Contractors who mow road banks, dams and solar parks want the operator off the slope.
We need a remote-controlled tracked lawn mower that one person can run from the side.

1. Cut 900 mm wide in one pass. The cutting height is set from the transmitter, from 30 mm or lower to 180 mm or higher.
2. Petrol power of 16 hp, the class our dealers already service. One tank lasts at least an hour at full load.
3. Climb, cross and park on grass slopes of 40 degrees, and stay put with the power off.
4. Travel at 3 km/h or more, on that slope too.
5. Mean ground pressure below 20 kPa, so that turf is not rutted.
6. To fit trailers and stores: at most 1,500 mm long, 1,400 mm wide, 650 mm high and 320 kg.
7. Electrics at 24 V, to suit depot chargers. No plugging in during a shift.
8. Radio control to 800 m. A stop button on the machine halts everything.
9. Blade tips run below 90 m/s and stand still within 5 s of a stop.
10. Stones must not fly out ahead or behind.
11. The middle of the front withstands a steady push of 2,100 N against a post, at any cutting height.
12. It works in rain, dust and wet clippings.
13. Blades and other wear parts of the cutter can be changed in the field with hand tools.
14. We expect to sell 300 a year. The maker is a sheet-metal and welding shop. It has no moulds or press dies for single products, and two fitters with a hoist assemble each machine.

## Design

Sizes are in mm. Lengths run back from the frame's front face and heights up from the ground.

**1. What a 40 degree bank asks**
I plan for the full 320 kg that the brief allows, or 3,139 N. Climbing takes 3,139 × sin 40 = 2,018 N, plus 15 % rolling drag on the 2,405 N pressing into the slope. That makes 2,379 N, or 1,189 N a track. Across the slope, the outer track edges lie 621 from the middle. Even with its mass centre at lid height, 560, the machine would tip only at 48 degrees.

**2. The cut lies between the tracks**
A deck ahead of the tracks would cut the grass before they press it. It needs about 630 for the blades plus 1,200 for the tracks, and the limit is 1,500. So the deck hangs between the tracks. The price is a pressed strip 140 wide on each side of the cut.

**3. Two staggered blades**
One 900 blade at 3,000 rpm has tips at 141 m/s. Two blades on 460 circles reach 72 m/s. Their spindles are 440 apart across and 170 apart lengthwise. They overlap by 20 in the cut, yet pass each other with about 12 to spare, so they need no timing. Blades are 6 mm wear steel with ground edges.

**4. The engine rides on the deck**
With the engine on the frame, the blade belt would have to follow 180 of deck travel. I stand engine, generator and tank on a 4 mm plate above the deck, so belt lengths never change. The lift then carries about 100 kg. At full height the engine stays 11 below the lid.

**5. Electric tracks**
Hydrostatic drives would need a belt or hoses from an engine that moves up and down. Cables cross that gap in a hanging loop. Each track gets a 24 V, 1,200 W brushless gearmotor.
- Need: 1,189 N × 0.086 m = 102 N m. Rated torque is 104, peak 170.
- Speed at rated torque: 103 rpm × 0.54 m = 3.3 km/h.
- Parking: the 8 N m brake through 35:1 gives 280 N m. The slope asks 87.
- Bearings: a peak pull of 2.0 kN puts 5.5 kN on the outer 35 × 62 × 14 bearing, which is rated at about 10 kN static.

**6. Keeping the track on**
Rubber tracks 140 wide run on five nylon wheels a side, between two rows of guide horns with 1 of play each way. The raised nine-tooth sprocket stays out of the dirt, but the track wraps it by only 72 degrees, about two teeth. A fork on an M12 rod sets the tension. There is no spring in it. In reverse at peak torque the idler is pushed back with 3.9 kN. A fork 5 thick would yield at about 2.8 kN, so it is bent from 8 mm plate and holds about 6.7 kN.

**7. Lifting 1,000 N**
Four cranks with 200 arms form a parallelogram and swing 44 degrees down and 12 up. A 150 arm would have to swing 69 degrees down. On level ground the worst point is the top: 1,000 N × 0.196 m / 0.0915 m = 2.14 kN. At the lowest cut on a 40 degree slope it is 1,000 N × 0.2 m / 0.0826 m = 2.42 kN. One 1,500 N actuator fails, so two share it at 1.21 kN each. A cross bar keeps the sides level, and self-locking screws hold the height without current.

**8. Sharing 16 hp**
The blades take 2 × 15 N m × 314 rad/s = 9.4 kW. The 2 kW generator takes about 2.5 kW, which uses up the 11.9 kW. A wedge belt drives both blades through an electromagnetic clutch, so the engine can start and charge with the blades still. Without current the clutch brakes them. A sprung jockey keeps the belt tight.

**9. A frame from tube and plate**
The rails are 100 × 30 × 3 tube in S235. Plates 5 thick join them to the rear tube, gearmotors and track beams. The front tube takes 2,100 N at mid-span with 78 MPa. A bolted 6 mm bumper covers it, and its swept ends bend before the frame does. At the lowest cut the deck swings 57 forward, and its apron would lead a bumper laid straight on the tube by 17. So a packing 25 thick runs all along the tube and keeps the bumper at least 7 ahead of the apron. It is aluminium, because steel would weigh 7 kg more.

**10. Stones and low cuts**
Nine steel flaps close the front and a rubber curtain closes the rear. The flap rod can rise 25 in its slots, so at a low cut the flaps don't prop the deck.

**11. Dry electrics**
Two 12 V, 40 Ah batteries, drivers and switchgear sit in a folded box across the rear, with hooded, filtered vents. The hot charge regulator stands outside. The aerial stands outside, on the cover, because a steel box would shield it.

**Making**
- Frame tubes: sawn and drilled in jigs, then welded.
- Bumper packing: sawn from 60 × 25 aluminium flat bar, drilled and powder-coated.
- Plates, deck, body, lid and box: laser-cut, and folded where they need it. The deck is 3 mm S235, the body 2 mm DC01.
- Wheels: turned from cast nylon rod, which needs no mould.
- Spindles, housings and sprocket hubs: turned from C45. Sprockets: laser-cut C45, hardened.
- Flaps: cut and embossed on the turret press, then curled. Belt hatch: spun, because it is a round cup under the clutch.
- Welded steel is powder-coated, except the hot tail pipe and its stay, which get heat-resistant paint. Bush and actuator-pin seats are reamed after welding.
- Bought: engine, generator, clutch, gearmotors, actuators, tracks, belts, pulleys, bearings, tank, batteries and switchgear.

**Assembly and service**
1. Weld and coat the frame. Fit adjusters, wheels, gearmotors, sprockets and tracks, then the packing and the bumper.
2. Build the deck on a bench: spindles, jockey, power unit, blade belt, hatch, blades, flaps, curtain.
3. Hoist the frame over the deck. Fit cranks, pins, tie rods and actuators, then the tank.
4. Fit the wired box and batteries, then body, cover and lid.
5. Set shaft-end bolts to 5 kN of clamp. Keys carry the torque.

The blade belt passes under the clutch. From below, three hatch bolts and the clutch's plug come off; from above, a 1/2 inch drive bar in the jockey arm slackens the belt. The generator slides in slots to tighten its own belt. The batteries lift out only after the body is off.

**Check against the brief**
- 1, cut: met, 900 wide and 20 to 200 high.
- 2, power: met, 16 hp. Endurance to be tested: 7.1 l at an estimated 5.6 l/h gives 1.3 h.
- 3, slope: brake torque and side tipping met. Drive torque met for short climbs, 170 N m at peak against 102. For long ones it isn't shown: 104 rated leaves 2 %, and the 15 % drag is an estimate. Drag must be measured, and if it is higher, the gearmotors must be larger. The tracks' hold on their sprockets missed, until they have keepers. Grip, turning, lengthwise balance and engine oil supply at 40 degrees to be tested. The engine's maker must also state its tilt limit; if that is lower, the engine or its oil system must change.
- 4, speed: met on the level, 3.3 km/h at rated torque. On a long 40 degree climb it stays open until the drag is known.
- 5, ground pressure: met, 3,139 N / (2 × 0.14 × 0.723 m²) = 15.5 kPa.
- 6, size: met, 1,322 long with the idlers fully forward, 1,257 over the axle bolts, 560 high. Mass to be tested: the drawn pieces come to about 306 kg, petrol, oil and cables to an estimated 10 more, and the limit is 320. That leaves about 4 for keepers, jacking points, the balancer and supports for the tie rods' bolts. If they weigh more, other pieces must become lighter.
- 7, supply: 24 V met, except that the engine's starter takes 12 V from one battery. Question to the buyer: may this one 12 V load stay, if a balancer, which has yet to be added, keeps both batteries equally charged? Charging to be tested, because a long climb draws more than 2 kW and the batteries lend the rest.
- 8, radio: to be tested; the receiver is rated for 1,000 m. The stop button cuts drives, lift, blades and engine.
- 9, blades: tip speed met, 72 m/s. Stopping to be tested, estimated at 2.5 s.
- 10 and 12, stones and weather: to be tested.
- 11, front push: met at every cut, 78 MPa in the front tube. The bumper leads the apron by 7 even at the lowest.
- 13, field service: missed. Hand tools are enough, but blades and hatch are reached from below, so the machine must first be raised safely. Before release it needs jacking points and locking stands, rated for the 320 kg limit. Still to be worked out are places that stay clear of the deck, which fills the space between the tracks, and feet that hold on soft ground.
- 14, volume and trade: trade met, with no moulds or press dies for single products. The spun hatch needs a turned former. Whether two fitters with a hoist can keep up with 300 a year must be worked out from the hours that a first machine takes.

One weak spot remains in the running gear. With so few teeth engaged, the track may jump if it runs slack. A track that jumps on a bank takes its brake with it. So before release each sprocket needs a keeper that holds the track in its teeth. Its gap must stay below the tooth height of 16 and still pass stones and clippings, and it must come off for a track change. Its shape and the thrust that it has to bear must be worked out and tried. The model still lacks these keepers, as well as the jacking points and the locking stands.

The lift has one too. If the deck catches on one rear corner with both actuators stalled, up to 287 N m / 0.047 m = 6.1 kN pulls on one tie rod. It acts on the M10 bolt 12 from the crank, with 73 N m, and a bare 8.8 bolt yields at about 40. So the bolt needs a second support beyond the rod end, which is then to be tested. A lower current limit alone won't do: the bare bolt bears only about 0.8 kN from each actuator, and the lift needs 1.21.

design.py (build123d, millimetres) builds the pieces and their assembly, and ends with product, the parts list, where each made piece names the folder of its shop programs. Its other words: bodies: what moves as one, the first standing still; joins: how the copies of a body hold; joints: a tree, each at 0 in the pose drawn; stops: copies that meet at the end of a range; loops: pins that close a linkage; couples: gears, screws, belts and cables; followers: pushed along until they touch; springs: their two ends; cables: drawn only; order: each copy with the way it comes from, and how far; show: about six seconds of the product at work; bends: pressed aside as the other moves; yearly: how many are made in a year; spec: the ratings, loads, sizes and flows of such a product; drives: what moves each axis; tools: tool points with their payload. Part 1 of 5:

FILE: design.py
"""Radio-controlled tracked lawn mower: 900 cut, 16 hp engine, two brushless track drives. x is its left, y its rear."""
import math

from build123d import *


SIDES = (1, -1)  # left, right

# Frame
TUBE_W, TUBE_H, TUBE_WALL, TUBE_R = 30, 100, 3, 5
FRAME_X, FRAME_TOP = 466, 354  # outer face and top of the rails
RAIL_X, RAIL_Z = FRAME_X - TUBE_W / 2, FRAME_TOP - TUBE_H / 2
RAIL_IN = FRAME_X - TUBE_W
FRONT_TUBE_H = 80  # the deeper rails drain under its mitres
FRONT_TUBE_Z = FRAME_TOP - FRONT_TUBE_H / 2
RAIL_END = 900
RAIL_GROMMETS, RAIL_GROMMET_Z, RAIL_GROMMET_D = (120, 555, 872), 332, 20  # lamp, actuator, entry
REAR_TUBE_Y, REAR_TUBE_TOP = 1115, 265
PLATE_T, PLATE_FRONT = 5, 228
PLATE_BOTTOM, PLATE_LAP = 145, 10
GUSSET_Y, GUSSET_W, GUSSET_H = (560, 810, 880), 115, 72  # from the rail's foot to near the beam's outer wall; the rear two take the sprocket's pull
BEAM_W, BEAM_T, BEAM_R, BEAM_TOP, BEAM_BOTTOM = 142, 4, 4, 190, 80
BEAM_IN = FRAME_X + PLATE_T
BEAM_OUT = BEAM_IN + BEAM_W
BEAM_NOSE, BEAM_TAIL, BEAM_WEB = 28, 1095, (180, 1062)
BEAM_NOTCH_W, BEAM_NOTCH_Y = 56, 965
BUMPER_T, BUMPER_R, BUMPER_Z, BUMPER_END_Z = 6, 8, (278, 353), (288, 344)
BUMPER_BEND_X, BUMPER_WING, BUMPER_SWEEP = 480, 139, 12
BUMPER_BOLTS = [(s * 415, z) for s in SIDES for z in (340, 295)]
BUMPER_BOLT_L, BUMPER_BOLT_THREAD = 80, 22  # DIN 6921 M8
PACKING_L, PACKING_Z, PACKING_T = 900, (287.5, 347.5), 25  # carries the bumper ahead of the deck's apron at every cut
BUMPER_Y = -PACKING_T - BUMPER_T  # the bumper's front face
CRUSH_D, CRUSH_WALL, CRUSH_L = 14, 2.5, 33  # sleeves that keep those bolts from squashing the tube, and their nuts on the thread

# Running gear
TRACK_X, TRACK_W, TRACK_LINKS, TRACK_PITCH = 551, 140, 43, 60  # runs 10 clear of the side plate
BAND_T, CORD, LUG_H, LUG_DRAFT = 22, 8, 18, 10  # CORD: the steel cords' depth in the band
SIPE_X, SIPE_W, SIPE_H, SEAM_W, SEAM_H = (30, 43, 56), 2, 4, 1.5, 1  # cuts in the lugs; the mould's seam
HORN_X, HORN_W, HORN_L, HORN_H = 29, 14, 36, 20
POCKET_W, POCKET_L, POCKET_H, FLANK = 16, 32, 17, 15  # between the steel drive bars, which the teeth pull on
WHEEL_R, REAR_WHEEL_R, WHEEL_W = 70, 85, 42
WHEEL_GRIP = 0.2  # on the bearings, up to 80 C; the rod has taken up its water before it is turned
TREAD = BAND_T + LUG_H
IDLER, REAR_AXLE = (84, 131), (1048, REAR_WHEEL_R + TREAD)
ROLLERS = [(325 + 225 * k, WHEEL_R + TREAD) for k in range(3)]
AXLES = [IDLER, *ROLLERS, REAR_AXLE]
AXLE_D, AXLE_L, AXLE_THREAD, AXLE_WASHER = 20, 150, 52, (21, 37, 3)  # ISO 4014, ISO 7089: both bearings sit on the plain shank
AXLE_SLOTS = ((-15, 30), (0, 18))  # how far the front and the rear axle slide along y
SLEEVE_D, AXLE_NUT_AF, AXLE_NUT_HEAD, AXLE_NUT_THREAD = 28, 36, 4, 30
AXLE_NUT_L = TRACK_X - WHEEL_W / 2 - BEAM_IN
AXLE_SPACER_L = BEAM_OUT - BEAM_T - TRACK_X - WHEEL_W / 2
ADJUSTER_D, ADJUSTER_L, ADJUSTER_START, ADJUSTER_RISE = 12, 300, 76, 15  # pushes the idler; its nuts stand free above the beam
FORK_W, FORK_T, FORK_GAP, FORK_L, FORK_NOSE = 45, 8, 48, 90, 22  # bears the idler's push in reverse alone
LUG_T, LUG_W, LUG_TOP, LUG_AT, ADJUSTER_SLOT = 10, 100, 16, 323, (24, 245, 350)
LUG_NECK, LUG_R = 34, 3  # its head stands between the track's guide horns
RISE = math.radians(ADJUSTER_RISE)
LUG_TOE = (IDLER[1] + (LUG_AT + LUG_T / 2) * math.sin(RISE) - BEAM_TOP) / math.cos(RISE)
BEARING_6204, BEARING_6205 = (20, 28.6, 47, 14), (25, 33.6, 52, 15)  # bore, inner ring, outside, width
DRIVE = (965, 293)
SPROCKET_TEETH, SPROCKET_R, SPROCKET_T, TOOTH_H, TOOTH_W = 9, 78, 12, 16, 26
HUB_D, HUB_L, HUB_FLANGE_D, HUB_FLANGE_T, HUB_PCD, HUB_START = 48, 56, 96, 12, 74, 504
GEARBOX_D, GEARBOX_L, PILOT_D, NOSE_D, NOSE_L, GEARBOX_PCD, OUTPUT_D = 115, 120, 80, 72, 36, 100, 30
MOTOR_D, MOTOR_L, MOTOR_CAP, BRAKE_D, BRAKE_L = 110, 140, 16, 103, 43
GEAR_RATIO = 35
OUTPUT_KEY = (8, 7, 45, 4)  # DIN 6885 A: width, height, length, depth in the shaft

# Lift
PIVOT_Y = (240, 640)
ARM_L, CRANK_R, CRANK_LEAN, TIE_R, BAR_AT = 200, 100, 10, 50, (-40, 62)
CRANK_T, CRANK_X, CRANK_HUB_D = 8, 409, 32
PIVOT_D, PIVOT_HEAD_D, PIVOT_HEAD_T, PIVOT_SLEEVE_D = 16, 28, 5, 24
PIVOT_WELD_D = 28  # the chamfer that takes the sleeve's weld, dressed flush
PIVOT_BUSH, ARM_BUSH = (16, 22, 25), (12, 14, 9, 20)  # bore, outside, length, flange
BUSH_GRIP, FLOAT = 0.04, 1  # a bush is sold so much over its seat; side play between welded pieces
PIVOT_SLEEVE_L, PIVOT_SEAT = FRAME_X - CRANK_X - PIVOT_BUSH[2] - FLOAT, 16  # the pin's shoulder is screwed tight onto the floor of its seat
PIVOT_L, PIVOT_THREAD_L, PIVOT_NECK, PIVOT_HEXAGON = PIVOT_BUSH[2] + 2 * FLOAT + PIVOT_SEAT, 18, (7.7, 2.5), (22, 7)
PIN_PLAY = 0.05  # comes off every pin that runs in a bush
DECK_PIN_HEAD, DECK_PIN_GRIP, DECK_PIN_L = (18, 3), 16.4, 21
CLIP_GROOVE = (9, 1.15)  # for DIN 6799 size 9
BAR_D, BAR_WALL = 25, 2.5
TIE_X, TIE_D, TIE_THREAD, ROD_END_IN = 397, 10, 35, 16
ACTUATOR_X, ACTUATOR_PIN, ACTUATOR_TUBE, ACTUATOR_ROD, ACTUATOR_MOTOR, ACTUATOR_OFF = 429, (495, 386), 40, 20, 38, 40
ACTUATOR_LUG_X, ACTUATOR_LUG_W, ACTUATOR_LUG_T = 442, 30, 12
ACTUATOR_PIN_D, ACTUATOR_PIN_L, BOSS_D, BOSS_L = 10, 35, 20, 5  # a welded boss lengthens the pin's seat in the crank
CUT_HEIGHT, CUT_RANGE = 160, (20, 200)
LEAN = math.radians(CRANK_LEAN)
ROD_AT, TIE_AT = [(-r * math.sin(LEAN), r * math.cos(LEAN)) for r in (CRANK_R, TIE_R)]
ROD_PIN = (PIVOT_Y[0] + ROD_AT[0], RAIL_Z + ROD_AT[1])
ACTUATOR_L = math.dist(ROD_PIN, ACTUATOR_PIN)
ACTUATOR_WAY = (0, (ROD_PIN[0] - ACTUATOR_PIN[0]) / ACTUATOR_L, (ROD_PIN[1] - ACTUATOR_PIN[1]) / ACTUATOR_L)

# Deck; its heights count from its top face
BLADE_DROP = 44
DECK_Z = CUT_HEIGHT + BLADE_DROP
DECK_X, DECK_T, DECK_R, DECK_FRONT, APRON_L, APRON_ANGLE = 458, 3, 3, 47, 16, 60
DECK_REAR, SKIRT_FRONT, SKIRT_ROOT, SKIRT_H, REAR_WALL_H = 900, 38, 64, 50, 34
FLAP_NUT_H, FLAP_NUT_PLAY = 4, 0.5  # thin nuts, flush with the rod and fixed with high-strength threadlocker: they pass the idlers' axle nuts
FLAP_ROD, FLAP_ROD_D, FLAP_ROD_L, FLAP_ROD_THREAD = (51, -34), 8, 2 * (DECK_X + FLAP_NUT_PLAY + FLAP_NUT_H), 8  # at the foot of its slots
FLAPS, FLAP_PITCH, FLAP_W, FLAP_L, FLAP_T, FLAP_EYE, FLAP_CURL = 9, 101, 97, 54, 1.5, 4.4, 285
FLAP_FLOAT = -FLAP_ROD[1] - DECK_T - FLAP_EYE - FLAP_T  # at a low cut the ground lifts flaps and rod, so that they never prop the deck
FLAP_SLOT_W, FLAP_LUG_Y, FLAP_LUG_H = 8.4, (39, 62, 110), 46  # a lug carries the rod between each two flaps
FLAP_RIB_X, FLAP_RIB_Z, FLAP_RIB_L, FLAP_RIB_W, FLAP_RIB_H = 30, 30, 28, 5, 2
FLAP_HANG = 10  # degrees that its weight swings it back
CURTAIN_W, CURTAIN_H, CURTAIN_T, STRIP_H, CURTAIN_BOLT_Z = 900, 54, 4, 22, -20
CURTAIN_BOLTS = [210 * k for k in range(-2, 3)]
RIB_W, RIB_H, RIB_WALL, RIB_L, RIB_Y = 40, 20, 2, 880, 314  # runs along both spindles
HANGER_X, HANGER_T, HANGER_W = CRANK_X + CRANK_T + 1 + FLOAT, 6, 100
SPINDLES = [(220, 360), (-220, 530)]
BLADE_L, BLADE_W, BLADE_T, BLADE_EDGE, BLADE_BEVEL, BLADE_LAND = 452, 56, 6, 42, 25, 0.5  # tips run on 460
WING_L, WING_ROOT, WING_W, WING_ANGLE, WING_R, BLADE_NOTCH, EDGE_L = 90, 8, 32, 25, 18, 40, 140
BLADE_BOLT_X, SPIGOT_D, SPIGOT_L = 24, 22, 5
SPINDLE_SEAT, SPINDLE_TAP = BEARING_6205[0] + 0.01, 24  # k5
FIXED_SEAT, FREE_SEAT, BEARING_FLOAT = BEARING_6205[2] - 0.01, BEARING_6205[2] + 0.02, 0.3  # M6 above; G6 below, where the outer ring slides
HOUSING_D, HOUSING_FLANGE_D, HOUSING_FLANGE_T, HOUSING_PCD, HOUSING_Z, SKIRT_D, SKIRT_Z = 80, 122, 10, 100, (-24, 23), 74, -35
SPINDLE_FLANGE_D, SPINDLE_FLANGE_T, SPINDLE_COLLAR_D, SPINDLE_TOP = 72, 12, 32, 46.5
SPINDLE_KEY, SPINDLE_KEY_Z = (8, 7, 18, 4), 35  # DIN 6885 A
END_WASHER_D, END_WASHER_T = 40, 4
ENGINE_Y, GENERATOR_X, ENGINE_BOLT, ENGINE_Z, ENGINE_H = 775, 314, 90, 58, 245
ENGINE_BOLTS = [(s * ENGINE_BOLT, k * ENGINE_BOLT) for s in SIDES for k in SIDES]
ENGINE_PLATE_X, ENGINE_PLATE_Y, ENGINE_PLATE_T, ENGINE_PLATE_LIP = (-398, 385), (658, 896), 4, 24  # carries engine, generator and tank above the belts
ENGINE_POSTS = [(-240, 690), (130, 690), (250, 690), (-280, 865), (-140, 868), (125, 865), (250, 865)]  # all outside both belts
POST_D, POST_L, POST_TAP = 25, ENGINE_Z - ENGINE_PLATE_T, 24
BELT_HOLE_D, BELT_HATCH_D, BELT_HATCH_PCD = 190, 228, 208  # the blade belt is changed through this, round the clutch
CUP_D, CUP_T, CUP_R, CUP_DRAIN = 168, 2, (10, 4), 10  # the hatch is a cup that reaches down to the blades' level
CRANKSHAFT_D, CRANKSHAFT_END, ENGINE_KEY, ENGINE_KEY_Z = 25.4, -25, (6.35, 6.35, 63, 3.6), 15  # 1 inch shaft
CLUTCH_D, CLUTCH_Z, CLUTCH_HUB_D, CLUTCH_TURN, CLUTCH_PEG, CLUTCH_PLUG = 144, (-34, -14, 5), 40, 120, 55, (80, 2)  # a peg in the hatch keeps its field from turning
CLUTCH_SLOT = (13, 7, 14)  # radial length, width, depth: the peg lies loose in it and can't load the field's bearing
GENERATOR_D, GENERATOR_H, GENERATOR_EAR, GENERATOR_SHAFT_D, GENERATOR_END = 130, 125, 82, 20, 23
GENERATOR_KEY, GENERATOR_KEY_Z, GENERATOR_HOLE_D, GENERATOR_SLIDE = (6, 6, 20, 3.5), 36, 92, 40
BELT_A, BELT_XPB, BELT_ANGLE = (13, 8, 3.3, 40.5), (16.3, 13, 3.5, 18), 20  # width, depth, pitch line under the top, height
RIM_A, RIM_XPB, BLADE_HUB_TOP = (31, 50), (7, 29), 47
ENGINE_PULLEY_R, GENERATOR_PULLEY_R, CLUTCH_PULLEY_R, BLADE_PULLEY_R, JOCKEY_R = 56, 40, 75, 90, 80
JOCKEY, JOCKEY_PIVOT, JOCKEY_TAIL, SPRING_POST = (135, 570), (260, 500), (355, 440), (365, 640)
JOCKEY_ARM_Z, JOCKEY_ARM_T, JOCKEY_BOSS, JOCKEY_HUB_Z, JOCKEY_SWING = 35, 10, (24, 13), 11, (-8, 10)
JOCKEY_SQUARE, JOCKEY_SQUARE_AT, JOCKEY_STOP_D, JOCKEY_STOP_AT = 13, 55, 16, 55  # a 1/2 inch drive bar in the square slackens the belt
JOCKEY_TOP = JOCKEY_ARM_Z + JOCKEY_ARM_T
JOCKEY_FOOT, JOCKEY_POST_L, JOCKEY_POST_BORE = JOCKEY_TOP - PIVOT_BUSH[2], JOCKEY_TOP + 0.4, 10.5
SPRING_Z, SPRING_D, SPRING_WIRE, SPRING_POST_Z = 19, 28, 3.5, (15, 23)  # pulls 340 N, for 210 N in the belt's slack side
SILENCER_X, SILENCER_Y, SILENCER_Z, GUARD_GAP, STUB_L = (123, 215), (-250, -50), (42, 146), 7, 25  # on the engine
PIPE_D, PIPE_WALL, PIPE_R, PIPE_START, PIPE_TURN = 28, 1.5, 56, (158, 730, 120), 12  # ends behind the deck, away from tank, belts and air intake
PIPE_RUNS, PIPE_BENDS, STAY_AT, STAY_W, STAY_T, STAY_FOOT, STAY_BOLT = (145, 50, 45), (70, 55), 122, 30, 3, 36, 24
TANK_X, TANK_Y, TANK_W, TANK_L, TANK_H, TANK_STRAP_Y = -275, 755, 185, 265, 165, (690, 845)
TANK_NECK, TANK_OUTLET, TAP_L = 52, (70, 62), 22
STRAP_W, STRAP_T, STRAP_FOOT, STRAP_BOLT = 30, 2, 32, 19
TANK_STRAP = (TANK_W - 2 * STRAP_T, TANK_H - STRAP_T, 6)  # width, height, bolt
SPEED_PIVOT, GOVERNOR, LEVER_L, LEVER_Z, LEVER_T, SPEED_RANGE = (-125, -5), (-125, -60), 36, 21, 3, 35  # on the engine
HORN_DOG, CABLE_DOG, DOG_D, LINK_AT, ANCHOR_Y, GOVERNOR_SPRING = 16, 25, 4, 24, 40, (8, 0.8, 16)  # the spring's diameter, wire and height
SERVO_AT, SERVO_SCREWS = (SPEED_PIVOT[0], ENGINE_Y + SPEED_PIVOT[1] + 10), [(x, y) for x in (-5, 5) for y in (-24, 24)]  # standard servo, under the speed lever's pivot
LOOM_D, CLIP_W, CLIP_T, CLIP_HOLE, LOOM_TAB = 25, 15, 3, 24, (-150, -95, 174)
DECK_CLIP, FRAME_CLIP = (-130, 160), (-10, 278)  # x and z of the two clips that the loom hangs between

# Body and lid
BODY_X, BODY_Z, BODY_T, BODY_R, BODY_REAR = 441, 490, 2, 2, 1130
NOSE_X, SHOULDER_Y, SHOULDER_R, SIDE_Y = 264, 86, 70, (512, 950)
NOSE_FOOT, NOSE_BOLTS = 28, [(s * 200, TUBE_W / 2 + 1) for s in SIDES]
SIDE_BOLTS = [(s * 455, y) for s in SIDES for y in (570, 795)]
VENT_X, VENT_Y, VENT_PITCH, VENTS, VENT_D = (317, 395), 247, 48, 16, 12
HATCH_RIM = 26
LEDGE_X, LEDGE_Y, LEDGE_SHELF, LEDGE_ANGLE = 376, (1096, 1110), 30, 20  # under the gap between body and box cover
FOAM_Y, FOAM_W, FOAM_T, LEDGE_DROP = 1133, 20, 5, 3.5  # squeezed 30 %
LID_X, LID_Y, LID_H, LID_T, LID_R, LID_BEVEL, LID_FLANGE = 290, (292, 1012), 70, 2, 5, (20, 15), 32
LID_MID = sum(LID_Y) / 2
SLOT_L, SLOT_W, SLOT_PITCH, SLOT_COUNT = 64, 8, (80, 40), (3, 13)
KNOB_PITCH, KNOB_OUT = 232, 19
LID_KNOBS = [(k * KNOB_PITCH, y) for y in (LID_Y[0] - KNOB_OUT, LID_Y[1] + KNOB_OUT) for k in (1, 0, -1)]
LAMP_X, LAMP_Y, LAMP_W, LAMP_H, LAMP_D, LAMP_PITCH = 327, 46, 98, 58, 40, (17, 16)
LAMP_HANGER_Y, LAMP_HANGER_Z, LAMP_HANGER_W, LAMP_HANGER_T, LAMP_BOLT_Y = (55, 125), 446, 32, 3, 100

# Electrical box
BOX_X, BOX_Y, BOX_T, BOX_LIP, BOX_EAR = 380, (1050, 1265), 1.5, 42, 34
DRIP_L, DRIP_ANGLE, COVER_SKIRT = 18, 25, 16  # the lip leans in behind the cover, whose skirts lap over the sides
BOX_TOP = BODY_Z - BODY_T
BOX_FLOOR = REAR_TUBE_TOP + BOX_T
COVER_Y, COVER_R = (BODY_REAR + 2, 1167), 30
COVER_KNOBS = [(s * 398, 1148) for s in SIDES]
COVER_X, COVER_SLOPE, HINGE_X, HINGE_Z, HINGE_OUT = BOX_X, 50, 250, 312, 5
HINGE_SCREW_X, HINGE_SCREW_Z = 15, 18
PANEL_HOLE, PANEL_AT, STOP_X, KEY_X, METER_X, SOCKET_X = 22.3, 72, 0, -85, -290, -335
AERIAL_X, AERIAL_AT, AERIAL_L = 100, 28, 60
BATTERY_SIZE, POLE_X, POLE_Y, POLE_D, POLE_H = (222, 106, 171), 85, 38, 18, 10
BATTERY_X, BATTERY_Y = BATTERY_SIZE[0] / 2, BOX_Y[0] + BOX_T + BATTERY_SIZE[1] / 2
BATTERY_STOP_L, BATTERY_STOP_H, BATTERY_STOP_FOOT, BATTERY_PLAY = 400, 25, 10, 2
BATTERY_PAD, PAD_GAP, PAD_AT = (150, 25, 10), 7, 86  # the strap clamps each case from above and from the side through foam, squeezed 30 %
BATTERY_STRAP_Y, BATTERY_STRAP = 1090, (2 * (BATTERY_SIZE[0] + PAD_GAP), BATTERY_SIZE[2] + PAD_GAP, 8)
BOX_BOLTS = [(s * (BATTERY_STRAP[0] / 2 + STRAP_BOLT), BATTERY_STRAP_Y) for s in SIDES] + [(s * 340, 1140) for s in SIDES]
DRIVER_X, DRIVER_Z, DRIVER_SIZE, DRIVER_SCREWS = 322, 390, (96, 140, 40), [(x, z) for x in (-36, 36) for z in (-62, 62)]
BOX_GROMMET_D, GROMMET_X, MOTOR_GROMMET_Z, RAIL_LOOM_Z, DECK_LOOM_Z = 35, 247, 398, 450, 462
BOX_GROMMETS = [(s * GROMMET_X, z) for z in (MOTOR_GROMMET_Z, RAIL_LOOM_Z) for s in SIDES] + [(0, DECK_LOOM_Z)]
GEAR_Y, GEAR_EAR, EAR_T = 1212, 36, 3  # the row of switchgear and its screws
RECEIVER_X, BLOCK_X, CONTACTOR_X, FUSE_X, BREAKER_X, SOLENOID_X = -190, -105, 20, 77, 145, 235
RECEIVER_H, STUD_H = 20, 8
BLOCK = (104, 54, 36, [(x, y) for y in (-14, 14) for x in (-39, -13, 13, 39)])  # width, depth, height, studs: minus in front
BREAKERS = (76, 56, 60, [(26, -16), (-26, 16), (0, 16), (26, 16)])  # battery, drive, control, charge
CONTACTOR, SOLENOID = (54, 54, 56, [(15, 0), (-15, 0)]), (48, 48, 52, [(-13, 0), (13, 0)])
REGULATOR_AT, REGULATOR_SIZE, REGULATOR_EAR, REGULATOR_WINDOW = (1162, 299), (122, 62, 55), (70, 6), (70, 24)  # outside the left wall, in the open air
REGULATOR_BOSS, REGULATOR_STUD = 12, 24  # its terminals reach through the wall
STARTER_FUSE = (50, 54, 26, [(-15, -16), (15, -16)])
GEAR_SCREWS = [(x, GEAR_Y + k * GEAR_EAR) for x in (RECEIVER_X, BLOCK_X, CONTACTOR_X, FUSE_X, BREAKER_X, SOLENOID_X) for k in SIDES]
REGULATOR_BOLTS = [(REGULATOR_AT[0] + k * REGULATOR_EAR[0], REGULATOR_AT[1]) for k in SIDES]
BOARD_AT, BOARD_SIZE, BOARD_T, STANDOFF_L = (-295, 1207), (150, 90), 1.6, 10
BOARD_HOLES = [(x, s * y) for x, y in ((-70, 40), (0, 27), (70, 40)) for s in SIDES]
PLUGS = {"fan": (-54, -38), "right driver": (-38, -38), "right lamp": (-21, -38), "right lift": (-8, -38), "engine": (10, -38), "left lift": (29, -38), "left lamp": (42, -38), "left driver": (56, -38),
         "contactor": (68, -20), "receiver": (68, -4), "supply": (68, 16), "key": (54, 38), "stop": (36, 38), "starter": (20, 38), "meter": (5, 38), "socket": (-40, 38), "clutch": (-56, 38)}  # on the board
FAN_AT, FAN_W, FAN_T, FAN_PITCH = (1160, 375), 80, 25, 71.5
HOOD_W, HOOD_H, HOOD_D, HOOD_LIP = 62, 78, 30, 9  # over the air slots; open below, where a lip carries the filter
BRACKET_Y, BRACKET_T, BRACKET_Z, BRACKET_TIP = 1080, 3, (355, 480), (480, 405)
THROTTLE_AT, THROTTLE_SCREWS, CHOKE_AT = (468, 1110, 418), [(461, 396), (461, 412)], (438, 462)
WIRE_DRUM = CABLE_DOG / 2  # winds up the Bowden wire

# Standard parts
HEXAGON = {5: (8, 3.5), 6: (10, 4), 8: (13, 5.3), 10: (16, 6.4), 12: (18, 7.5), 20: (30, 12.5)}  # across flats, head height
LOCK_NUT, NUT_M12 = {6: (5.2, 7), 8: (6.8, 9.2), 10: (8.4, 11.4)}, 10.8
CLINCH = {4: (7.9, 2, 5.4), 5: (8.7, 2, 6.4), 6: (11, 4, 8.7)}  # body, its height, shank
RIVET_NUT = (9, 10, 11.2, 6.5)  # M6: hole, head, length as set, thread
LOCK_WASHER = (10.7, 16.6, 2)  # wedge-locking pair M10
SOCKET_HOLE = {6: 16, 8: 22}  # lets a socket into a tube, so that a bolt clamps one wall only
CLEAR = {3: 3.4, 4: 4.5, 5: 5.5, 6: 6.6, 8: 9, 10: 11, 12: 13.5}
PITCH = {3: 0.5, 4: 0.7, 5: 0.8, 6: 1, 8: 1.25, 10: 1.5, 12: 1.75, 20: 2.5}

ROD_END_FEMALE_D = 10  # bore in the ball (H7)
ROD_END_FEMALE_TH = 10  # thread
ROD_END_FEMALE_B = 14  # ball width
ROD_END_FEMALE_C = 10.5  # eye width
ROD_END_FEMALE_HEAD = 26  # eye diameter
ROD_END_FEMALE_BALL = 19.05  # ball diameter
ROD_END_FEMALE_H = 43  # ball's centre to the end of the shank
ROD_END_FEMALE_TL = 20  # thread length
ROD_END_FEMALE_NECK = 15  # shank diameter
ROD_END_FEMALE_AF = 17  # hexagon across flats
ROD_END_FEMALE_HEX = 6.5  # hexagon length

EMERGENCY_STOP_D = 22  # threaded body in the hole
EMERGENCY_STOP_COLLAR = 29.5  # collar diameter
EMERGENCY_STOP_COLLAR_H = 11  # collar height
EMERGENCY_STOP_HEAD = 40  # mushroom head diameter
EMERGENCY_STOP_HEAD_H = 19  # head height
EMERGENCY_STOP_RISE = 39  # head's top above the panel, without a key
EMERGENCY_STOP_TRAVEL = 5  # travel to the latch
EMERGENCY_STOP_KEY_D = 0  # lock barrel in the head, 0 for twist release
EMERGENCY_STOP_PANEL = 2  # panel thickness that it is drawn for
EMERGENCY_STOP_MAX_PANEL = 5  # thickest panel
EMERGENCY_STOP_NUT = 29  # fixing ring diameter
EMERGENCY_STOP_NUT_H = 6  # fixing ring height
EMERGENCY_STOP_DEEP = 47  # depth behind the panel's front, without solder tabs
EMERGENCY_STOP_BLOCK_W = 10  # width of one contact block
EMERGENCY_STOP_BLOCK_L = 38  # length of the contact blocks
EMERGENCY_STOP_BLOCKS = 2  # contact blocks side by side
EMERGENCY_STOP_SCREW = 5.5  # head of a terminal screw, turned from behind (0: solder tabs)
EMERGENCY_STOP_TERM_W = 0  # solder tab's width (0: screw terminals)
EMERGENCY_STOP_TERM_T = 0  # solder tab's thickness
EMERGENCY_STOP_TERM_L = 0  # solder tab's length

UP, DOWN, LEFT, RIGHT, FORE, AFT = (0, 0, 1), (0, 0, -1), (1, 0, 0), (-1, 0, 0), (0, -1, 0), (0, 1, 0)
ON = (Align.CENTER, Align.CENTER, Align.MIN)
UNDER = (Align.CENTER, Align.CENTER, Align.MAX)
CUT = Mode.SUBTRACT
FRONT_VIEW = Plane(origin=(0, 0, 0), x_dir=LEFT, z_dir=FORE)


def put(at, way=UP, x=None):
    """The place at which a piece's z points along way."""
    return Location(Plane(origin=at, x_dir=x or (AFT if abs(way[0]) == 1 else LEFT), z_dir=way))


def outline(*corners):
    """A face through corners (u, v); a third number rounds the corner, or chamfers it if it is negative."""
    points, runs = [Vector(c[0], c[1]) for c in corners], []
    for k, p in enumerate(points):
        size = corners[k][2] if len(corners[k]) > 2 else 0
        a, b = (points[k - 1] - p).normalized(), (points[(k + 1) % len(points)] - p).normalized()
        half = math.acos(max(-1, min(1, a.dot(b)))) / 2
        back = size / math.tan(half) if size > 0 else -size
        runs.append((p + a * back, p + (a + b).normalized() * (size / math.sin(half) - size) if size > 0 else None, p + b * back))
    edges = []
    for (start, middle, end), following in zip(runs, runs[1:] + runs[:1]):
        if (end - start).length > 1e-6:
            edges.append(Edge.make_three_point_arc(start, middle, end) if middle is not None else Edge.make_line(start, end))
        if (following[0] - end).length > 1e-6:
            edges.append(Edge.make_line(end, following[0]))
    face = Face(Wire(edges))
    return face if face.normal_at().Z > 0 else -face


def section(*corners):
    """The half section (radius, z) of a round piece."""
    return FRONT_VIEW * outline(*corners)


def rim(circle, angle, out=0):
    return Vector(circle[0] + (circle[2] + out) * math.cos(angle), circle[1] + (circle[2] + out) * math.sin(angle))


def wrap(circles):
    """A band laid anticlockwise round circles (u, v, radius; negative on its back): each with the angles at which the band arrives and leaves."""
    leave = [math.atan2(b[1] - a[1], b[0] - a[0]) - math.acos((a[2] - b[2]) / math.dist(a[:2], b[:2])) for a, b in zip(circles, circles[1:] + circles[:1])]
    return [(c, leave[k - 1], leave[k - 1] + (leave[k] - leave[k - 1]) % math.copysign(math.tau, c[2])) for k, c in enumerate(circles)]


def loop(circles, out=0):
    arcs = wrap(circles)
    return Wire([edge for (c, a, b), (d, e, _) in zip(arcs, arcs[1:] + arcs[:1])
                 for edge in (Edge.make_three_point_arc(rim(c, a, out), rim(c, (a + b) / 2, out), rim(c, b, out)), Edge.make_line(rim(c, b, out), rim(d, e, out)))])


def hull(circles, out=0):
    return Face(loop(circles, out))


def edge_at(origin, way):
    """The edge of a level sheet's upper face, looking along way."""
    return Plane(origin=origin, x_dir=Vector(way).cross(Vector(UP)), z_dir=UP)


def further(plane, length):
    return Plane(plane.location * Pos(0, length, 0))


def folded(edge, angle, t, r):
    """The plane in which a sheet runs on after it is bent up (or down, if angle is negative) at edge."""
    centre = r if angle > 0 else -r - t
    return Plane(edge.location * Pos(0, 0, centre) * Rot(angle, 0, 0) * Pos(0, 0, -centre))


def flange(edge, angle, t, r, *corners):
    """Adds a bend and its flange to the sheet being built; the first two corners are the ends of the bend."""
    root = edge * section((corners[0][0], 0), (corners[1][0], 0), (corners[1][0], -t), (corners[0][0], -t))
    revolve(root, Axis(edge.from_local_coords((0, 0, r if angle > 0 else -r - t)), edge.x_dir * math.copysign(1, angle)), abs(angle))
    plane = folded(edge, angle, t, r)
    extrude(plane * outline(*corners), t, dir=-plane.z_dir)
    return plane


def strip(u0, u1, length, corner=0):
    return (u0, 0), (u1, 0), (u1, length, corner), (u0, length, corner)


def block(x0, x1, y0, y1, corner=0):
    return outline((x0, y0, corner), (x1, y0, corner), (x1, y1, corner), (x0, y1, corner))


def holes(d, points, way=UP, depth=20):
    """Drills holes that are centred on points."""
    with Locations(*[put(p, way) for p in points]):
        Cylinder(d / 2, depth, mode=CUT)


def ring_of(pcd, count, start=45):
    return [(pcd / 2 * math.cos(a), pcd / 2 * math.sin(a)) for k in range(count) for a in [math.radians(start + 360 * k / count)]]


def tube_section(w, h, wall, r):
    with BuildSketch() as profile:
        RectangleRounded(w, h, r)
        RectangleRounded(w - 2 * wall, h - 2 * wall, r - wall, mode=CUT)
    return profile.sketch


def keyseat(key, d, z):
    """Cuts the seat of a round-ended key into the +x side of a shaft."""
    with BuildSketch(Plane.YZ.offset(d / 2 - key[3])) as seat:
        with Locations((0, z)):
            SlotOverall(key[2], key[0], rotation=90)
    extrude(seat.sketch, key[1], dir=LEFT, mode=CUT)


def keyway_top(key, d):
    return d / 2 + key[1] - key[3] + 0.3


def keyway(key, d):
    """Cuts the keyway through the +x side of a bore."""
    extrude(block(0, keyway_top(key, d), -key[0] / 2, key[0] / 2), 200, both=True, mode=CUT)


TIE_L = PIVOT_Y[1] - PIVOT_Y[0] - 2 * (ROD_END_FEMALE_H - ROD_END_IN)
TRACK_WHEELS = [(*DRIVE, SPROCKET_R), (*IDLER, WHEEL_R), (*ROLLERS[0], WHEEL_R), (*REAR_AXLE, REAR_WHEEL_R)]
TOOTH_ANGLE = wrap(TRACK_WHEELS)[0][1]
TOOTH_WAY = (0, math.cos(TOOTH_ANGLE), math.sin(TOOTH_ANGLE))
BLADE_BELT = [(0, ENGINE_Y, CLUTCH_PULLEY_R), (*SPINDLES[1], BLADE_PULLEY_R), (*SPINDLES[0], BLADE_PULLEY_R), (*JOCKEY, -JOCKEY_R - BELT_XPB[2])]
GENERATOR_BELT = [(0, ENGINE_Y, ENGINE_PULLEY_R), (GENERATOR_X, ENGINE_Y, GENERATOR_PULLEY_R)]
ADJUSTER_WAY = (0, math.cos(RISE), math.sin(RISE))
RIB_TURN = math.degrees(math.atan2(SPINDLES[0][1] - SPINDLES[1][1], SPINDLES[0][0] - SPINDLES[1][0]))
SLOPE = math.radians(COVER_SLOPE)
COVER_SLOPE_L = (BOX_Y[1] - COVER_Y[1] - (BODY_R + BODY_T)) / math.cos(SLOPE)
SLOPE_PLANE = folded(edge_at((0, COVER_Y[1], BODY_Z), AFT), -COVER_SLOPE, BODY_T, BODY_R)
SLOPE_OUT, SLOPE_IN = tuple(SLOPE_PLANE.z_dir), tuple(-SLOPE_PLANE.z_dir)
HINGE_Y = BOX_Y[1] + HINGE_OUT


# Frame: MIG-welded in a jig, then powder-coated

def make_left_rail():
    with BuildPart() as rail:
        extrude(FRONT_VIEW * tube_section(TUBE_W, TUBE_H, TUBE_WALL, TUBE_R), RAIL_END, dir=AFT)
        split(bisect_by=Plane(origin=(0, TUBE_W / 2, 0), z_dir=(1, 1, 0)))
        holes(PIVOT_SLEEVE_D, [(TUBE_W / 2, y, 0) for y in PIVOT_Y], LEFT)
        with Locations(*[put((-TUBE_W / 2, y, 0), RIGHT) for y in PIVOT_Y]):
            CounterSinkHole(PIVOT_SLEEVE_D / 2, PIVOT_WELD_D / 2, 2 * TUBE_WALL, counter_sink_angle=90)
        holes(RAIL_GROMMET_D, [(-TUBE_W / 2, y, RAIL_GROMMET_Z - RAIL_Z) for y in RAIL_GROMMETS], LEFT, 3 * TUBE_WALL)
        with Locations(*[(x - RAIL_X, y, TUBE_H / 2) for x, y in SIDE_BOLTS[:2]]):
            CounterSinkHole(RIVET_NUT[0] / 2, RIVET_NUT[1] / 2, 2 * TUBE_WALL, counter_sink_angle=90)
    return rail.part


def make_right_rail():
    with BuildPart() as rail:
        mirror(make_left_rail(), Plane.YZ)
    return rail.part


def make_front_tube():
    with BuildPart() as tube:
        extrude(Plane.YZ * tube_section(TUBE_W, FRONT_TUBE_H, TUBE_WALL, TUBE_R), FRAME_X, both=True)
        for s in SIDES:
            split(bisect_by=Plane(origin=(s * RAIL_X, 0, 0), z_dir=(-s, -1, 0)))
        for d, s in zip((CRUSH_D + 0.5, CLEAR[8]), SIDES):
            holes(d, [(x, s * TUBE_W / 2, z - FRONT_TUBE_Z) for x, z in BUMPER_BOLTS], AFT)
        for d, s in zip((CLEAR[6], SOCKET_HOLE[6]), SIDES):
            holes(d, [(x, y - TUBE_W / 2, s * FRONT_TUBE_H / 2) for x, y in NOSE_BOLTS])
    return tube.part


def make_crush_sleeve():
    return make_ring(CRUSH_D - 2 * CRUSH_WALL, CRUSH_D, CRUSH_L)


def make_rear_tube():
    with BuildPart() as tube:
        extrude(Plane.YZ * tube_section(TUBE_H, TUBE_W, TUBE_WALL, TUBE_R), FRAME_X, both=True)
        for d, s in zip((CLEAR[8], SOCKET_HOLE[8]), SIDES):
            holes(d, [(x, y - REAR_TUBE_Y, s * TUBE_W / 2) for x, y in BOX_BOLTS])
    return tube.part


def make_side_plate():
    lap, top, rear = FRAME_TOP - TUBE_H + PLATE_LAP, FRAME_TOP - 2, REAR_TUBE_Y + TUBE_H / 2 + 8
    with BuildPart() as plate:
        extrude(outline((PLATE_FRONT, PLATE_BOTTOM, 10), (DRIVE[0], PLATE_BOTTOM, 30), (rear, REAR_TUBE_TOP - TUBE_W - 12, 10), (rear, REAR_TUBE_TOP + 10, 10),
                        (DRIVE[0] + 55, top, 30), (RAIL_END - 40, top, 10), (RAIL_END - 130, lap, 20), (PLATE_FRONT, lap, 3)), PLATE_T)
        holes(PILOT_D + 0.4, [(*DRIVE, 0)])
        holes(CLEAR[8], [(DRIVE[0] + u, DRIVE[1] + v, 0) for u, v in ring_of(GEARBOX_PCD, 4)])
    return plate.part


def make_gusset():
    with BuildPart() as gusset:
        extrude(outline((0, 0, -10), (GUSSET_W, 0), (GUSSET_W, 8), (8, GUSSET_H), (0, GUSSET_H)), PLATE_T)
    return gusset.part


def make_left_beam():
    back = BEAM_T + BEAM_R
    half, depth, notch = BEAM_W / 2 - back, BEAM_TOP - BEAM_BOTTOM - back, TRACK_X - BEAM_IN - BEAM_W / 2
    with BuildPart() as beam:
        extrude(block(-half, half, *BEAM_WEB), -BEAM_T)
        extrude(block(notch - BEAM_NOTCH_W / 2, notch + BEAM_NOTCH_W / 2, BEAM_NOTCH_Y, BEAM_TAIL, 10), -BEAM_T, mode=CUT)
        extrude(block(notch - ADJUSTER_SLOT[0] / 2, notch + ADJUSTER_SLOT[0] / 2, *ADJUSTER_SLOT[1:], 6), -BEAM_T, mode=CUT)
        for s, bore in zip(SIDES, (AXLE_D + 0.5, SLEEVE_D + 0.5)):
            wall = flange(edge_at((s * half, 0, 0), (s, 0, 0)), -90, BEAM_T, BEAM_R, (-s * BEAM_WEB[0], 0), (-s * BEAM_WEB[1], 0), (-s * BEAM_WEB[1], 4),
                          (-s * BEAM_TAIL, 4, 30), (-s * BEAM_TAIL, depth, 45), (-s * BEAM_NOSE, depth, 49), (-s * BEAM_NOSE, 4, 49), (-s * BEAM_WEB[0], 4))
            with BuildSketch(wall):
                with Locations(*[(-s * y, BEAM_TOP - back - z) for y, z in ROLLERS]):
                    Circle(bore / 2)
                for (y, z), (ahead, behind) in zip((IDLER, REAR_AXLE), AXLE_SLOTS):
                    with Locations((-s * (y + (ahead + behind) / 2), BEAM_TOP - back - z)):
                        SlotCenterToCenter(behind - ahead, bore)
            extrude(amount=-BEAM_T, mode=CUT)
    return beam.part


def make_right_beam():
    with BuildPart() as beam:
        mirror(make_left_beam(), Plane.YZ)
    return beam.part


def make_adjuster_lug():
    """Square to the rod, which lies along z; its bevelled foot, at +y, stands on the beam, and the guide horns pass over its shoulders."""
    shoulder = HORN_H - LUG_TOP
    half = [(LUG_NECK / 2, -LUG_TOP, LUG_R), (LUG_NECK / 2, shoulder, LUG_R), (LUG_W / 2, shoulder, LUG_R), (LUG_W / 2, LUG_TOE)]
    with BuildPart() as lug:
        extrude(outline(*half, *[(-c[0], *c[1:]) for c in reversed(half)]), LUG_T)
        split(bisect_by=Plane(origin=(0, LUG_TOE, 0), z_dir=Vector(FORE).rotate(Axis.X, ADJUSTER_RISE)))
        holes(CLEAR[ADJUSTER_D], [(0, 0, LUG_T / 2)])
    return lug.part


def make_actuator_lug():
    half = ACTUATOR_LUG_W / 2
    with BuildPart() as lug:
        extrude(outline((-half, FRAME_TOP - ACTUATOR_PIN[1]), (half, FRAME_TOP - ACTUATOR_PIN[1]), (half, half, half), (-half, half, half)), ACTUATOR_LUG_T)
        holes(ACTUATOR_PIN_D, [(0, 0, 0)], UP, 3 * ACTUATOR_LUG_T)  # reamed
    return lug.part


def make_pin_boss():
    return make_ring(ACTUATOR_PIN_D, BOSS_D, BOSS_L)  # reamed


def make_sleeve(bore, d, length, edge=0.5):
    with BuildPart() as sleeve:
        revolve(section((bore / 2, 0, -edge), (d / 2, 0, -edge), (d / 2, length, -edge), (bore / 2, length, -edge)), Axis.Z)
    return sleeve.part


def make_pivot_sleeve():
    r, head, seat, floor = (PIVOT_SLEEVE_D - 0.1) / 2, PIVOT_HEAD_D / 2, PIVOT_D / 2, PIVOT_SLEEVE_L - PIVOT_SEAT
    with BuildPart() as sleeve:
        revolve(section((5, -PIVOT_HEAD_T), (head, -PIVOT_HEAD_T, -1), (head, 0), (r, 0), (r, PIVOT_SLEEVE_L, -0.5), (seat, PIVOT_SLEEVE_L, -0.5), (seat, floor), (5, floor)), Axis.Z)  # tapped M10
    return sleeve.part


def make_bumper_packing():
    with BuildPart() as packing:
        extrude(block(-PACKING_L / 2, PACKING_L / 2, *PACKING_Z), -PACKING_T)
        holes(CLEAR[8], [(x, z, 0) for x, z in BUMPER_BOLTS], UP, 3 * PACKING_T)
    return packing.part


def make_bumper():
    """Its wings bend before the frame does; it is bolted on so that it can be changed."""
    with BuildPart() as bumper:
        extrude(block(-BUMPER_BEND_X, BUMPER_BEND_X, *BUMPER_Z), -BUMPER_T)
        for s in SIDES:
            flange(edge_at((s * BUMPER_BEND_X, 0, 0), (s, 0, 0)), -BUMPER_SWEEP, BUMPER_T, BUMPER_R, (-s * BUMPER_Z[0], 0), (-s * BUMPER_Z[1], 0),
                   (-s * BUMPER_END_Z[1], BUMPER_WING, 2), (-s * BUMPER_END_Z[0], BUMPER_WING, 2))
        holes(CLEAR[8], [(x, z, 0) for x, z in BUMPER_BOLTS])
    return bumper.part


# Running gear

def make_wheel(r):
    seat, width, half = (BEARING_6204[2] - WHEEL_GRIP) / 2, BEARING_6204[3], WHEEL_W / 2
    face = [(seat - 3, half - width), (seat, half - width), (seat, half, -1), (r, half, -3)]
    with BuildPart() as wheel:
        revolve(section(*face, *[(c[0], -c[1], *c[2:]) for c in reversed(face)]), Axis.Z)
    return wheel.part


def make_road_wheel():
    return make_wheel(WHEEL_R)


def make_rear_wheel():
    return make_wheel(REAR_WHEEL_R)


def make_bearing_spacer():
    return make_sleeve(AXLE_D + 0.5, SLEEVE_D, WHEEL_W - 2 * BEARING_6204[3])


def make_axle_spacer():
    return make_sleeve(AXLE_D + 0.5, SLEEVE_D, AXLE_SPACER_L)


def make_axle_nut():
    free = AXLE_D / 2 + 0.25
    with BuildPart() as nut:
        with BuildSketch():
            RegularPolygon(AXLE_NUT_AF / 2, 6, major_radius=False)
        extrude(amount=-AXLE_NUT_HEAD)
        revolve(section((0, 0), (SLEEVE_D / 2, 0), (SLEEVE_D / 2, AXLE_NUT_L, -0.5), (0, AXLE_NUT_L)), Axis.Z)
        revolve(section((0, -AXLE_NUT_HEAD), (AXLE_D / 2, -AXLE_NUT_HEAD), (AXLE_D / 2, AXLE_NUT_THREAD), (free, AXLE_NUT_THREAD), (free, AXLE_NUT_L), (0, AXLE_NUT_L)), Axis.Z, mode=CUT)  # tapped M20
    return nut.part


def make_adjuster_fork():
    """Straddles the idler, on the sleeves of its axle, which lies along x."""
    inner, outer = FORK_GAP / 2, FORK_GAP / 2 + FORK_T
    half = [(inner, FORK_L, FORK_T), (inner, -FORK_NOSE), (outer, -FORK_NOSE), (outer, FORK_L + FORK_T, 2 * FORK_T)]
    with BuildPart() as fork:
        extrude(section(*half, *[(-c[0], *c[1:]) for c in reversed(half)]), FORK_W / 2, both=True)
        holes(SLEEVE_D + 0.5, [(0, 0, 0)], LEFT, 3 * outer)
        holes(CLEAR[ADJUSTER_D], [(0, 0, FORK_L)])
    return fork.part


def make_sprocket():
    root, sunk, slope = TOOTH_W / 2, 5, math.tan(math.radians(FLANK))
    foot, tip = root + sunk * slope, root - TOOTH_H * slope
    with BuildPart() as sprocket:
        with BuildSketch() as teeth:
            Circle(SPROCKET_R)
            with PolarLocations(0, SPROCKET_TEETH):
                add(outline((SPROCKET_R - sunk, -foot), (SPROCKET_R + TOOTH_H, -tip, 4), (SPROCKET_R + TOOTH_H, tip, 4), (SPROCKET_R - sunk, foot)))
            fillet([v for v in teeth.vertices() if math.hypot(v.X, v.Y) < SPROCKET_R + 0.1], 2)
            Circle(HUB_D / 2 + 0.15, mode=CUT)
        extrude(amount=SPROCKET_T)
        holes(CLEAR[10], [(u, v, 0) for u, v in ring_of(HUB_PCD, 4)], UP, 3 * SPROCKET_T)
    return sprocket.part


HUB_SEAT = TRACK_X - SPROCKET_T / 2 - HUB_START


def make_sprocket_hub():
    with BuildPart() as hub:
        revolve(section((OUTPUT_D / 2, 0, -0.5), (HUB_D / 2, 0, -1), (HUB_D / 2, HUB_SEAT - HUB_FLANGE_T), (HUB_FLANGE_D / 2, HUB_SEAT - HUB_FLANGE_T, -1),
                        (HUB_FLANGE_D / 2, HUB_SEAT, -1), (HUB_D / 2, HUB_SEAT), (HUB_D / 2, HUB_L, -1), (OUTPUT_D / 2, HUB_L, -0.5)), Axis.Z)
        keyway(OUTPUT_KEY, OUTPUT_D)
        holes(10, [(u, v, HUB_SEAT) for u, v in ring_of(HUB_PCD, 4)], UP, 3 * HUB_FLANGE_T)  # tapped M10
    return hub.part


def make_end_washer():
    with BuildPart() as washer:
        Cylinder(END_WASHER_D / 2, END_WASHER_T, align=ON)
        holes(CLEAR[10], [(0, 0, 0)])
    return washer.part


def track_links():
    """The place of each link on the band's inner face: x across, y along, z outward."""
    path, places, runs = loop(TRACK_WHEELS, CORD), [], []
    for (c, a, b), (d, e, _) in zip(wrap(TRACK_WHEELS), wrap(TRACK_WHEELS)[1:] + wrap(TRACK_WHEELS)[:1]):
        runs += [((b - a) * (c[2] + CORD), c, a, b, None), ((rim(d, e) - rim(c, b)).length, c, b, b, rim(d, e) - rim(c, b))]
    for k in range(TRACK_LINKS):
        s, n = k * path.length / TRACK_LINKS, 0
        while s > runs[n][0]:
            s, n = s - runs[n][0], n + 1
        length, c, a, b, line = runs[n]
        angle = a + (b - a) * s / length
        p = rim(c, angle) if line is None else rim(c, angle) + line * (s / length)
        places.append(put((0, p.X, p.Y), (0, math.cos(angle), math.sin(angle)), LEFT))
    return places


def make_track():
    """Its steel cords and drive bars lie inside the rubber and aren't drawn."""
    sunk, edge, slope = 5, TRACK_W / 2 - 0.5, math.tan(math.radians(FLANK))
    mouth, floor = POCKET_L / 2 + sunk * slope, POCKET_L / 2 - POCKET_H * slope
    half = [(edge, 11), (48, 10), (33, 21), (18, 21), (15, 10)]
    with BuildPart() as lugs:
        extrude(Plane.XY.offset(BAND_T - sunk) * outline(*half, (23, 0), *[(u, -v) for u, v in reversed(half)]), LUG_H + sunk + 1, taper=LUG_DRAFT)
        with Locations(*[(x, 0, TREAD - SIPE_H) for x in SIPE_X]):
            Box(SIPE_W, TRACK_PITCH, 2 * SIPE_H, align=ON, mode=CUT)
        mirror(about=Plane.YZ)
    with BuildPart() as horns:
        for s in SIDES:
            extrude(Plane.YZ.offset(s * HORN_X) * outline((-HORN_L / 2, sunk), (HORN_L / 2, sunk), (HORN_L / 5, -HORN_H), (-HORN_L / 5, -HORN_H)), HORN_W / 2, both=True)
    with BuildPart() as pocket:
        extrude(Plane.YZ * outline((-mouth, -sunk), (mouth, -sunk), (floor, POCKET_H), (-floor, POCKET_H)), POCKET_W / 2, both=True)
    with BuildPart() as track:
        extrude(Plane.YZ * hull(TRACK_WHEELS, BAND_T), TRACK_W / 2, both=True)
        extrude(Plane.YZ * hull(TRACK_WHEELS, BAND_T + SEAM_H), SEAM_W / 2, both=True)
        extrude(Plane.YZ * hull(TRACK_WHEELS), TRACK_W, both=True, mode=CUT)
        with Locations(*track_links()):
            add(lugs.part)
            add(horns.part)
            add(pocket.part, mode=CUT)
        extrude(Plane.YZ * hull(TRACK_WHEELS, TREAD), TRACK_W, both=True, mode=Mode.INTERSECT)
    return track.part


# Track drive, bought as one unit; z points outward from its mounting face

MOTOR_END = -GEARBOX_L - MOTOR_L
OUTPUT_SHOULDER = HUB_START - FRAME_X
OUTPUT_BEARING, OUTPUT_BEARING_Z = (35, 62, 14), (-24, 13)

def make_gearbox_case():
    r, seat = GEARBOX_D / 2, OUTPUT_BEARING[1] / 2
    with BuildPart() as case:
        revolve(section((16, -GEARBOX_L), (r, -GEARBOX_L, -1), (r, 0, -1), (PILOT_D / 2, 0), (PILOT_D / 2, PLATE_T, -0.5), (NOSE_D / 2, PLATE_T), (NOSE_D / 2, NOSE_L, -1),
                        (seat, NOSE_L), (seat, OUTPUT_BEARING_Z[1]), (seat - 3, OUTPUT_BEARING_Z[1]), (seat - 3, OUTPUT_BEARING_Z[0] + OUTPUT_BEARING[2]),
                        (seat, OUTPUT_BEARING_Z[0] + OUTPUT_BEARING[2]), (seat, -28), (r - 10, -28), (r - 10, 12 - GEARBOX_L), (16, 12 - GEARBOX_L)), Axis.Z)
        holes(8, [(u, v, 0) for u, v in ring_of(GEARBOX_PCD, 4)], UP, 40)
    return case.part


def make_output_seal():
    shaft, seat = OUTPUT_BEARING[0] / 2, OUTPUT_BEARING[1] / 2
    lip = shaft - 0.9  # free; the shaft spreads it
    with BuildPart() as seal:
        revolve(section((lip, 2), (shaft + 1, 0.5), (shaft + 3, 0.5), (shaft + 3, 4.5), (seat - 3, 4.5), (seat - 3, 0), (seat, 0), (seat, 7, -0.5), (shaft + 1, 7), (shaft + 1, 4.5)), Axis.Z)
    return seal.part


def make_gearbox_output():
    end, journal = OUTPUT_SHOULDER + HUB_L - 1, OUTPUT_BEARING[0] / 2
    with BuildPart() as output:
        revolve(section((0, -70), (8, -70), (8, -104), (44, -104), (44, -32), (21, -32), (21, OUTPUT_BEARING_Z[0]), (journal, OUTPUT_BEARING_Z[0]), (journal, OUTPUT_SHOULDER),
                        (OUTPUT_D / 2, OUTPUT_SHOULDER), (OUTPUT_D / 2, end, -1), (0, end)), Axis.Z)  # planet carriers and shaft
        keyseat(OUTPUT_KEY, OUTPUT_D, OUTPUT_SHOULDER + HUB_L / 2)
        holes(10, [(0, 0, end)], UP, 50)
    return output.part


def make_motor_cap():
    with BuildPart() as cap:
        revolve(section((17.5, 0), (MOTOR_D / 2 + 1, 0, -1), (MOTOR_D / 2 + 1, MOTOR_CAP, -1), (17.5, MOTOR_CAP)), Axis.Z)
    return cap.part


def make_motor_stator():
    with BuildPart() as stator:
        revolve(section((30.5, MOTOR_END + MOTOR_CAP), (MOTOR_D / 2, MOTOR_END + MOTOR_CAP), (MOTOR_D / 2, -GEARBOX_L - MOTOR_CAP), (30.5, -GEARBOX_L - MOTOR_CAP)), Axis.Z)
    return stator.part


def make_motor_rotor():
    with BuildPart() as rotor:
        revolve(section((0, MOTOR_END - 20), (7.5, MOTOR_END - 20), (7.5, MOTOR_END + 14), (10, MOTOR_END + 14), (10, MOTOR_END + 28), (30, MOTOR_END + 28), (30, -GEARBOX_L - 28),
                        (10, -GEARBOX_L - 28), (10, -GEARBOX_L - 14), (7.5, -GEARBOX_L - 14), (7.5, -72), (0, -72)), Axis.Z)  # ends in the sun pinion
    return rotor.part


def make_brake_body():
    with BuildPart() as brake:
        revolve(section((12.5, -BRAKE_L), (BRAKE_D / 2, -BRAKE_L, -2), (BRAKE_D / 2, 0), (32, 0), (32, -6.3), (12.5, -6.3)), Axis.Z)
    return brake.part


def make_brake_disc():
    with BuildPart() as disc:
        revolve(section((7.5, -18), (12, -18), (12, -6.1), (30, -6.1), (30, -0.1), (7.5, -0.1)), Axis.Z)
    return disc.part


# Lift

def make_crank(front):
    pivot, tie = (0, 0, 24), (*TIE_AT, 15)
    with BuildPart() as crank:
        with BuildSketch() as shape:
            add(hull([pivot, (ARM_L, 0, 15)]))
            add(hull([pivot, (*ROD_AT, 15), (*BAR_AT, 20)] if front else [pivot, tie]))
            fillet(min(shape.vertices(), key=lambda v: math.dist((v.X, v.Y), (24, 24))), 10)
        extrude(amount=CRANK_T)
        holes(CRANK_HUB_D + 0.3, [(0, 0, 0)])
        holes(ARM_BUSH[1], [(ARM_L, 0, 0)])  # reamed
        holes(10.3, [(*TIE_AT, 0)])
        if front:
            holes(ACTUATOR_PIN_D, [(*ROD_AT, 0)])  # reamed
            holes(BAR_D + 0.4, [(*BAR_AT, 0)])
    return crank.part


def make_front_crank():
    return make_crank(True)


def make_rear_crank():
    return make_crank(False)


def make_crank_hub():
    return make_sleeve(PIVOT_BUSH[1], CRANK_HUB_D, PIVOT_BUSH[2])


def make_cross_bar():
    with BuildPart() as bar:
        Cylinder(BAR_D / 2, 2 * (CRANK_X + CRANK_T))
        Cylinder(BAR_D / 2 - BAR_WALL, 2 * (CRANK_X + CRANK_T), mode=CUT)
    return bar.part


def make_pivot_pin():
    r, neck, start, end = (PIVOT_D - PIN_PLAY) / 2, PIVOT_NECK[0] / 2, PIVOT_L + PIVOT_NECK[1], PIVOT_L + PIVOT_THREAD_L
    with BuildPart() as pin:
        with BuildSketch():
            RegularPolygon(PIVOT_HEXAGON[0] / 2, 6, major_radius=False)
        extrude(amount=-PIVOT_HEXAGON[1])
        revolve(section((0, 0), (r, 0), (r, PIVOT_L, -0.5), (neck, PIVOT_L), (neck, start), (5, start), (5, end, -1), (0, end)), Axis.Z)  # M10
    return pin.part
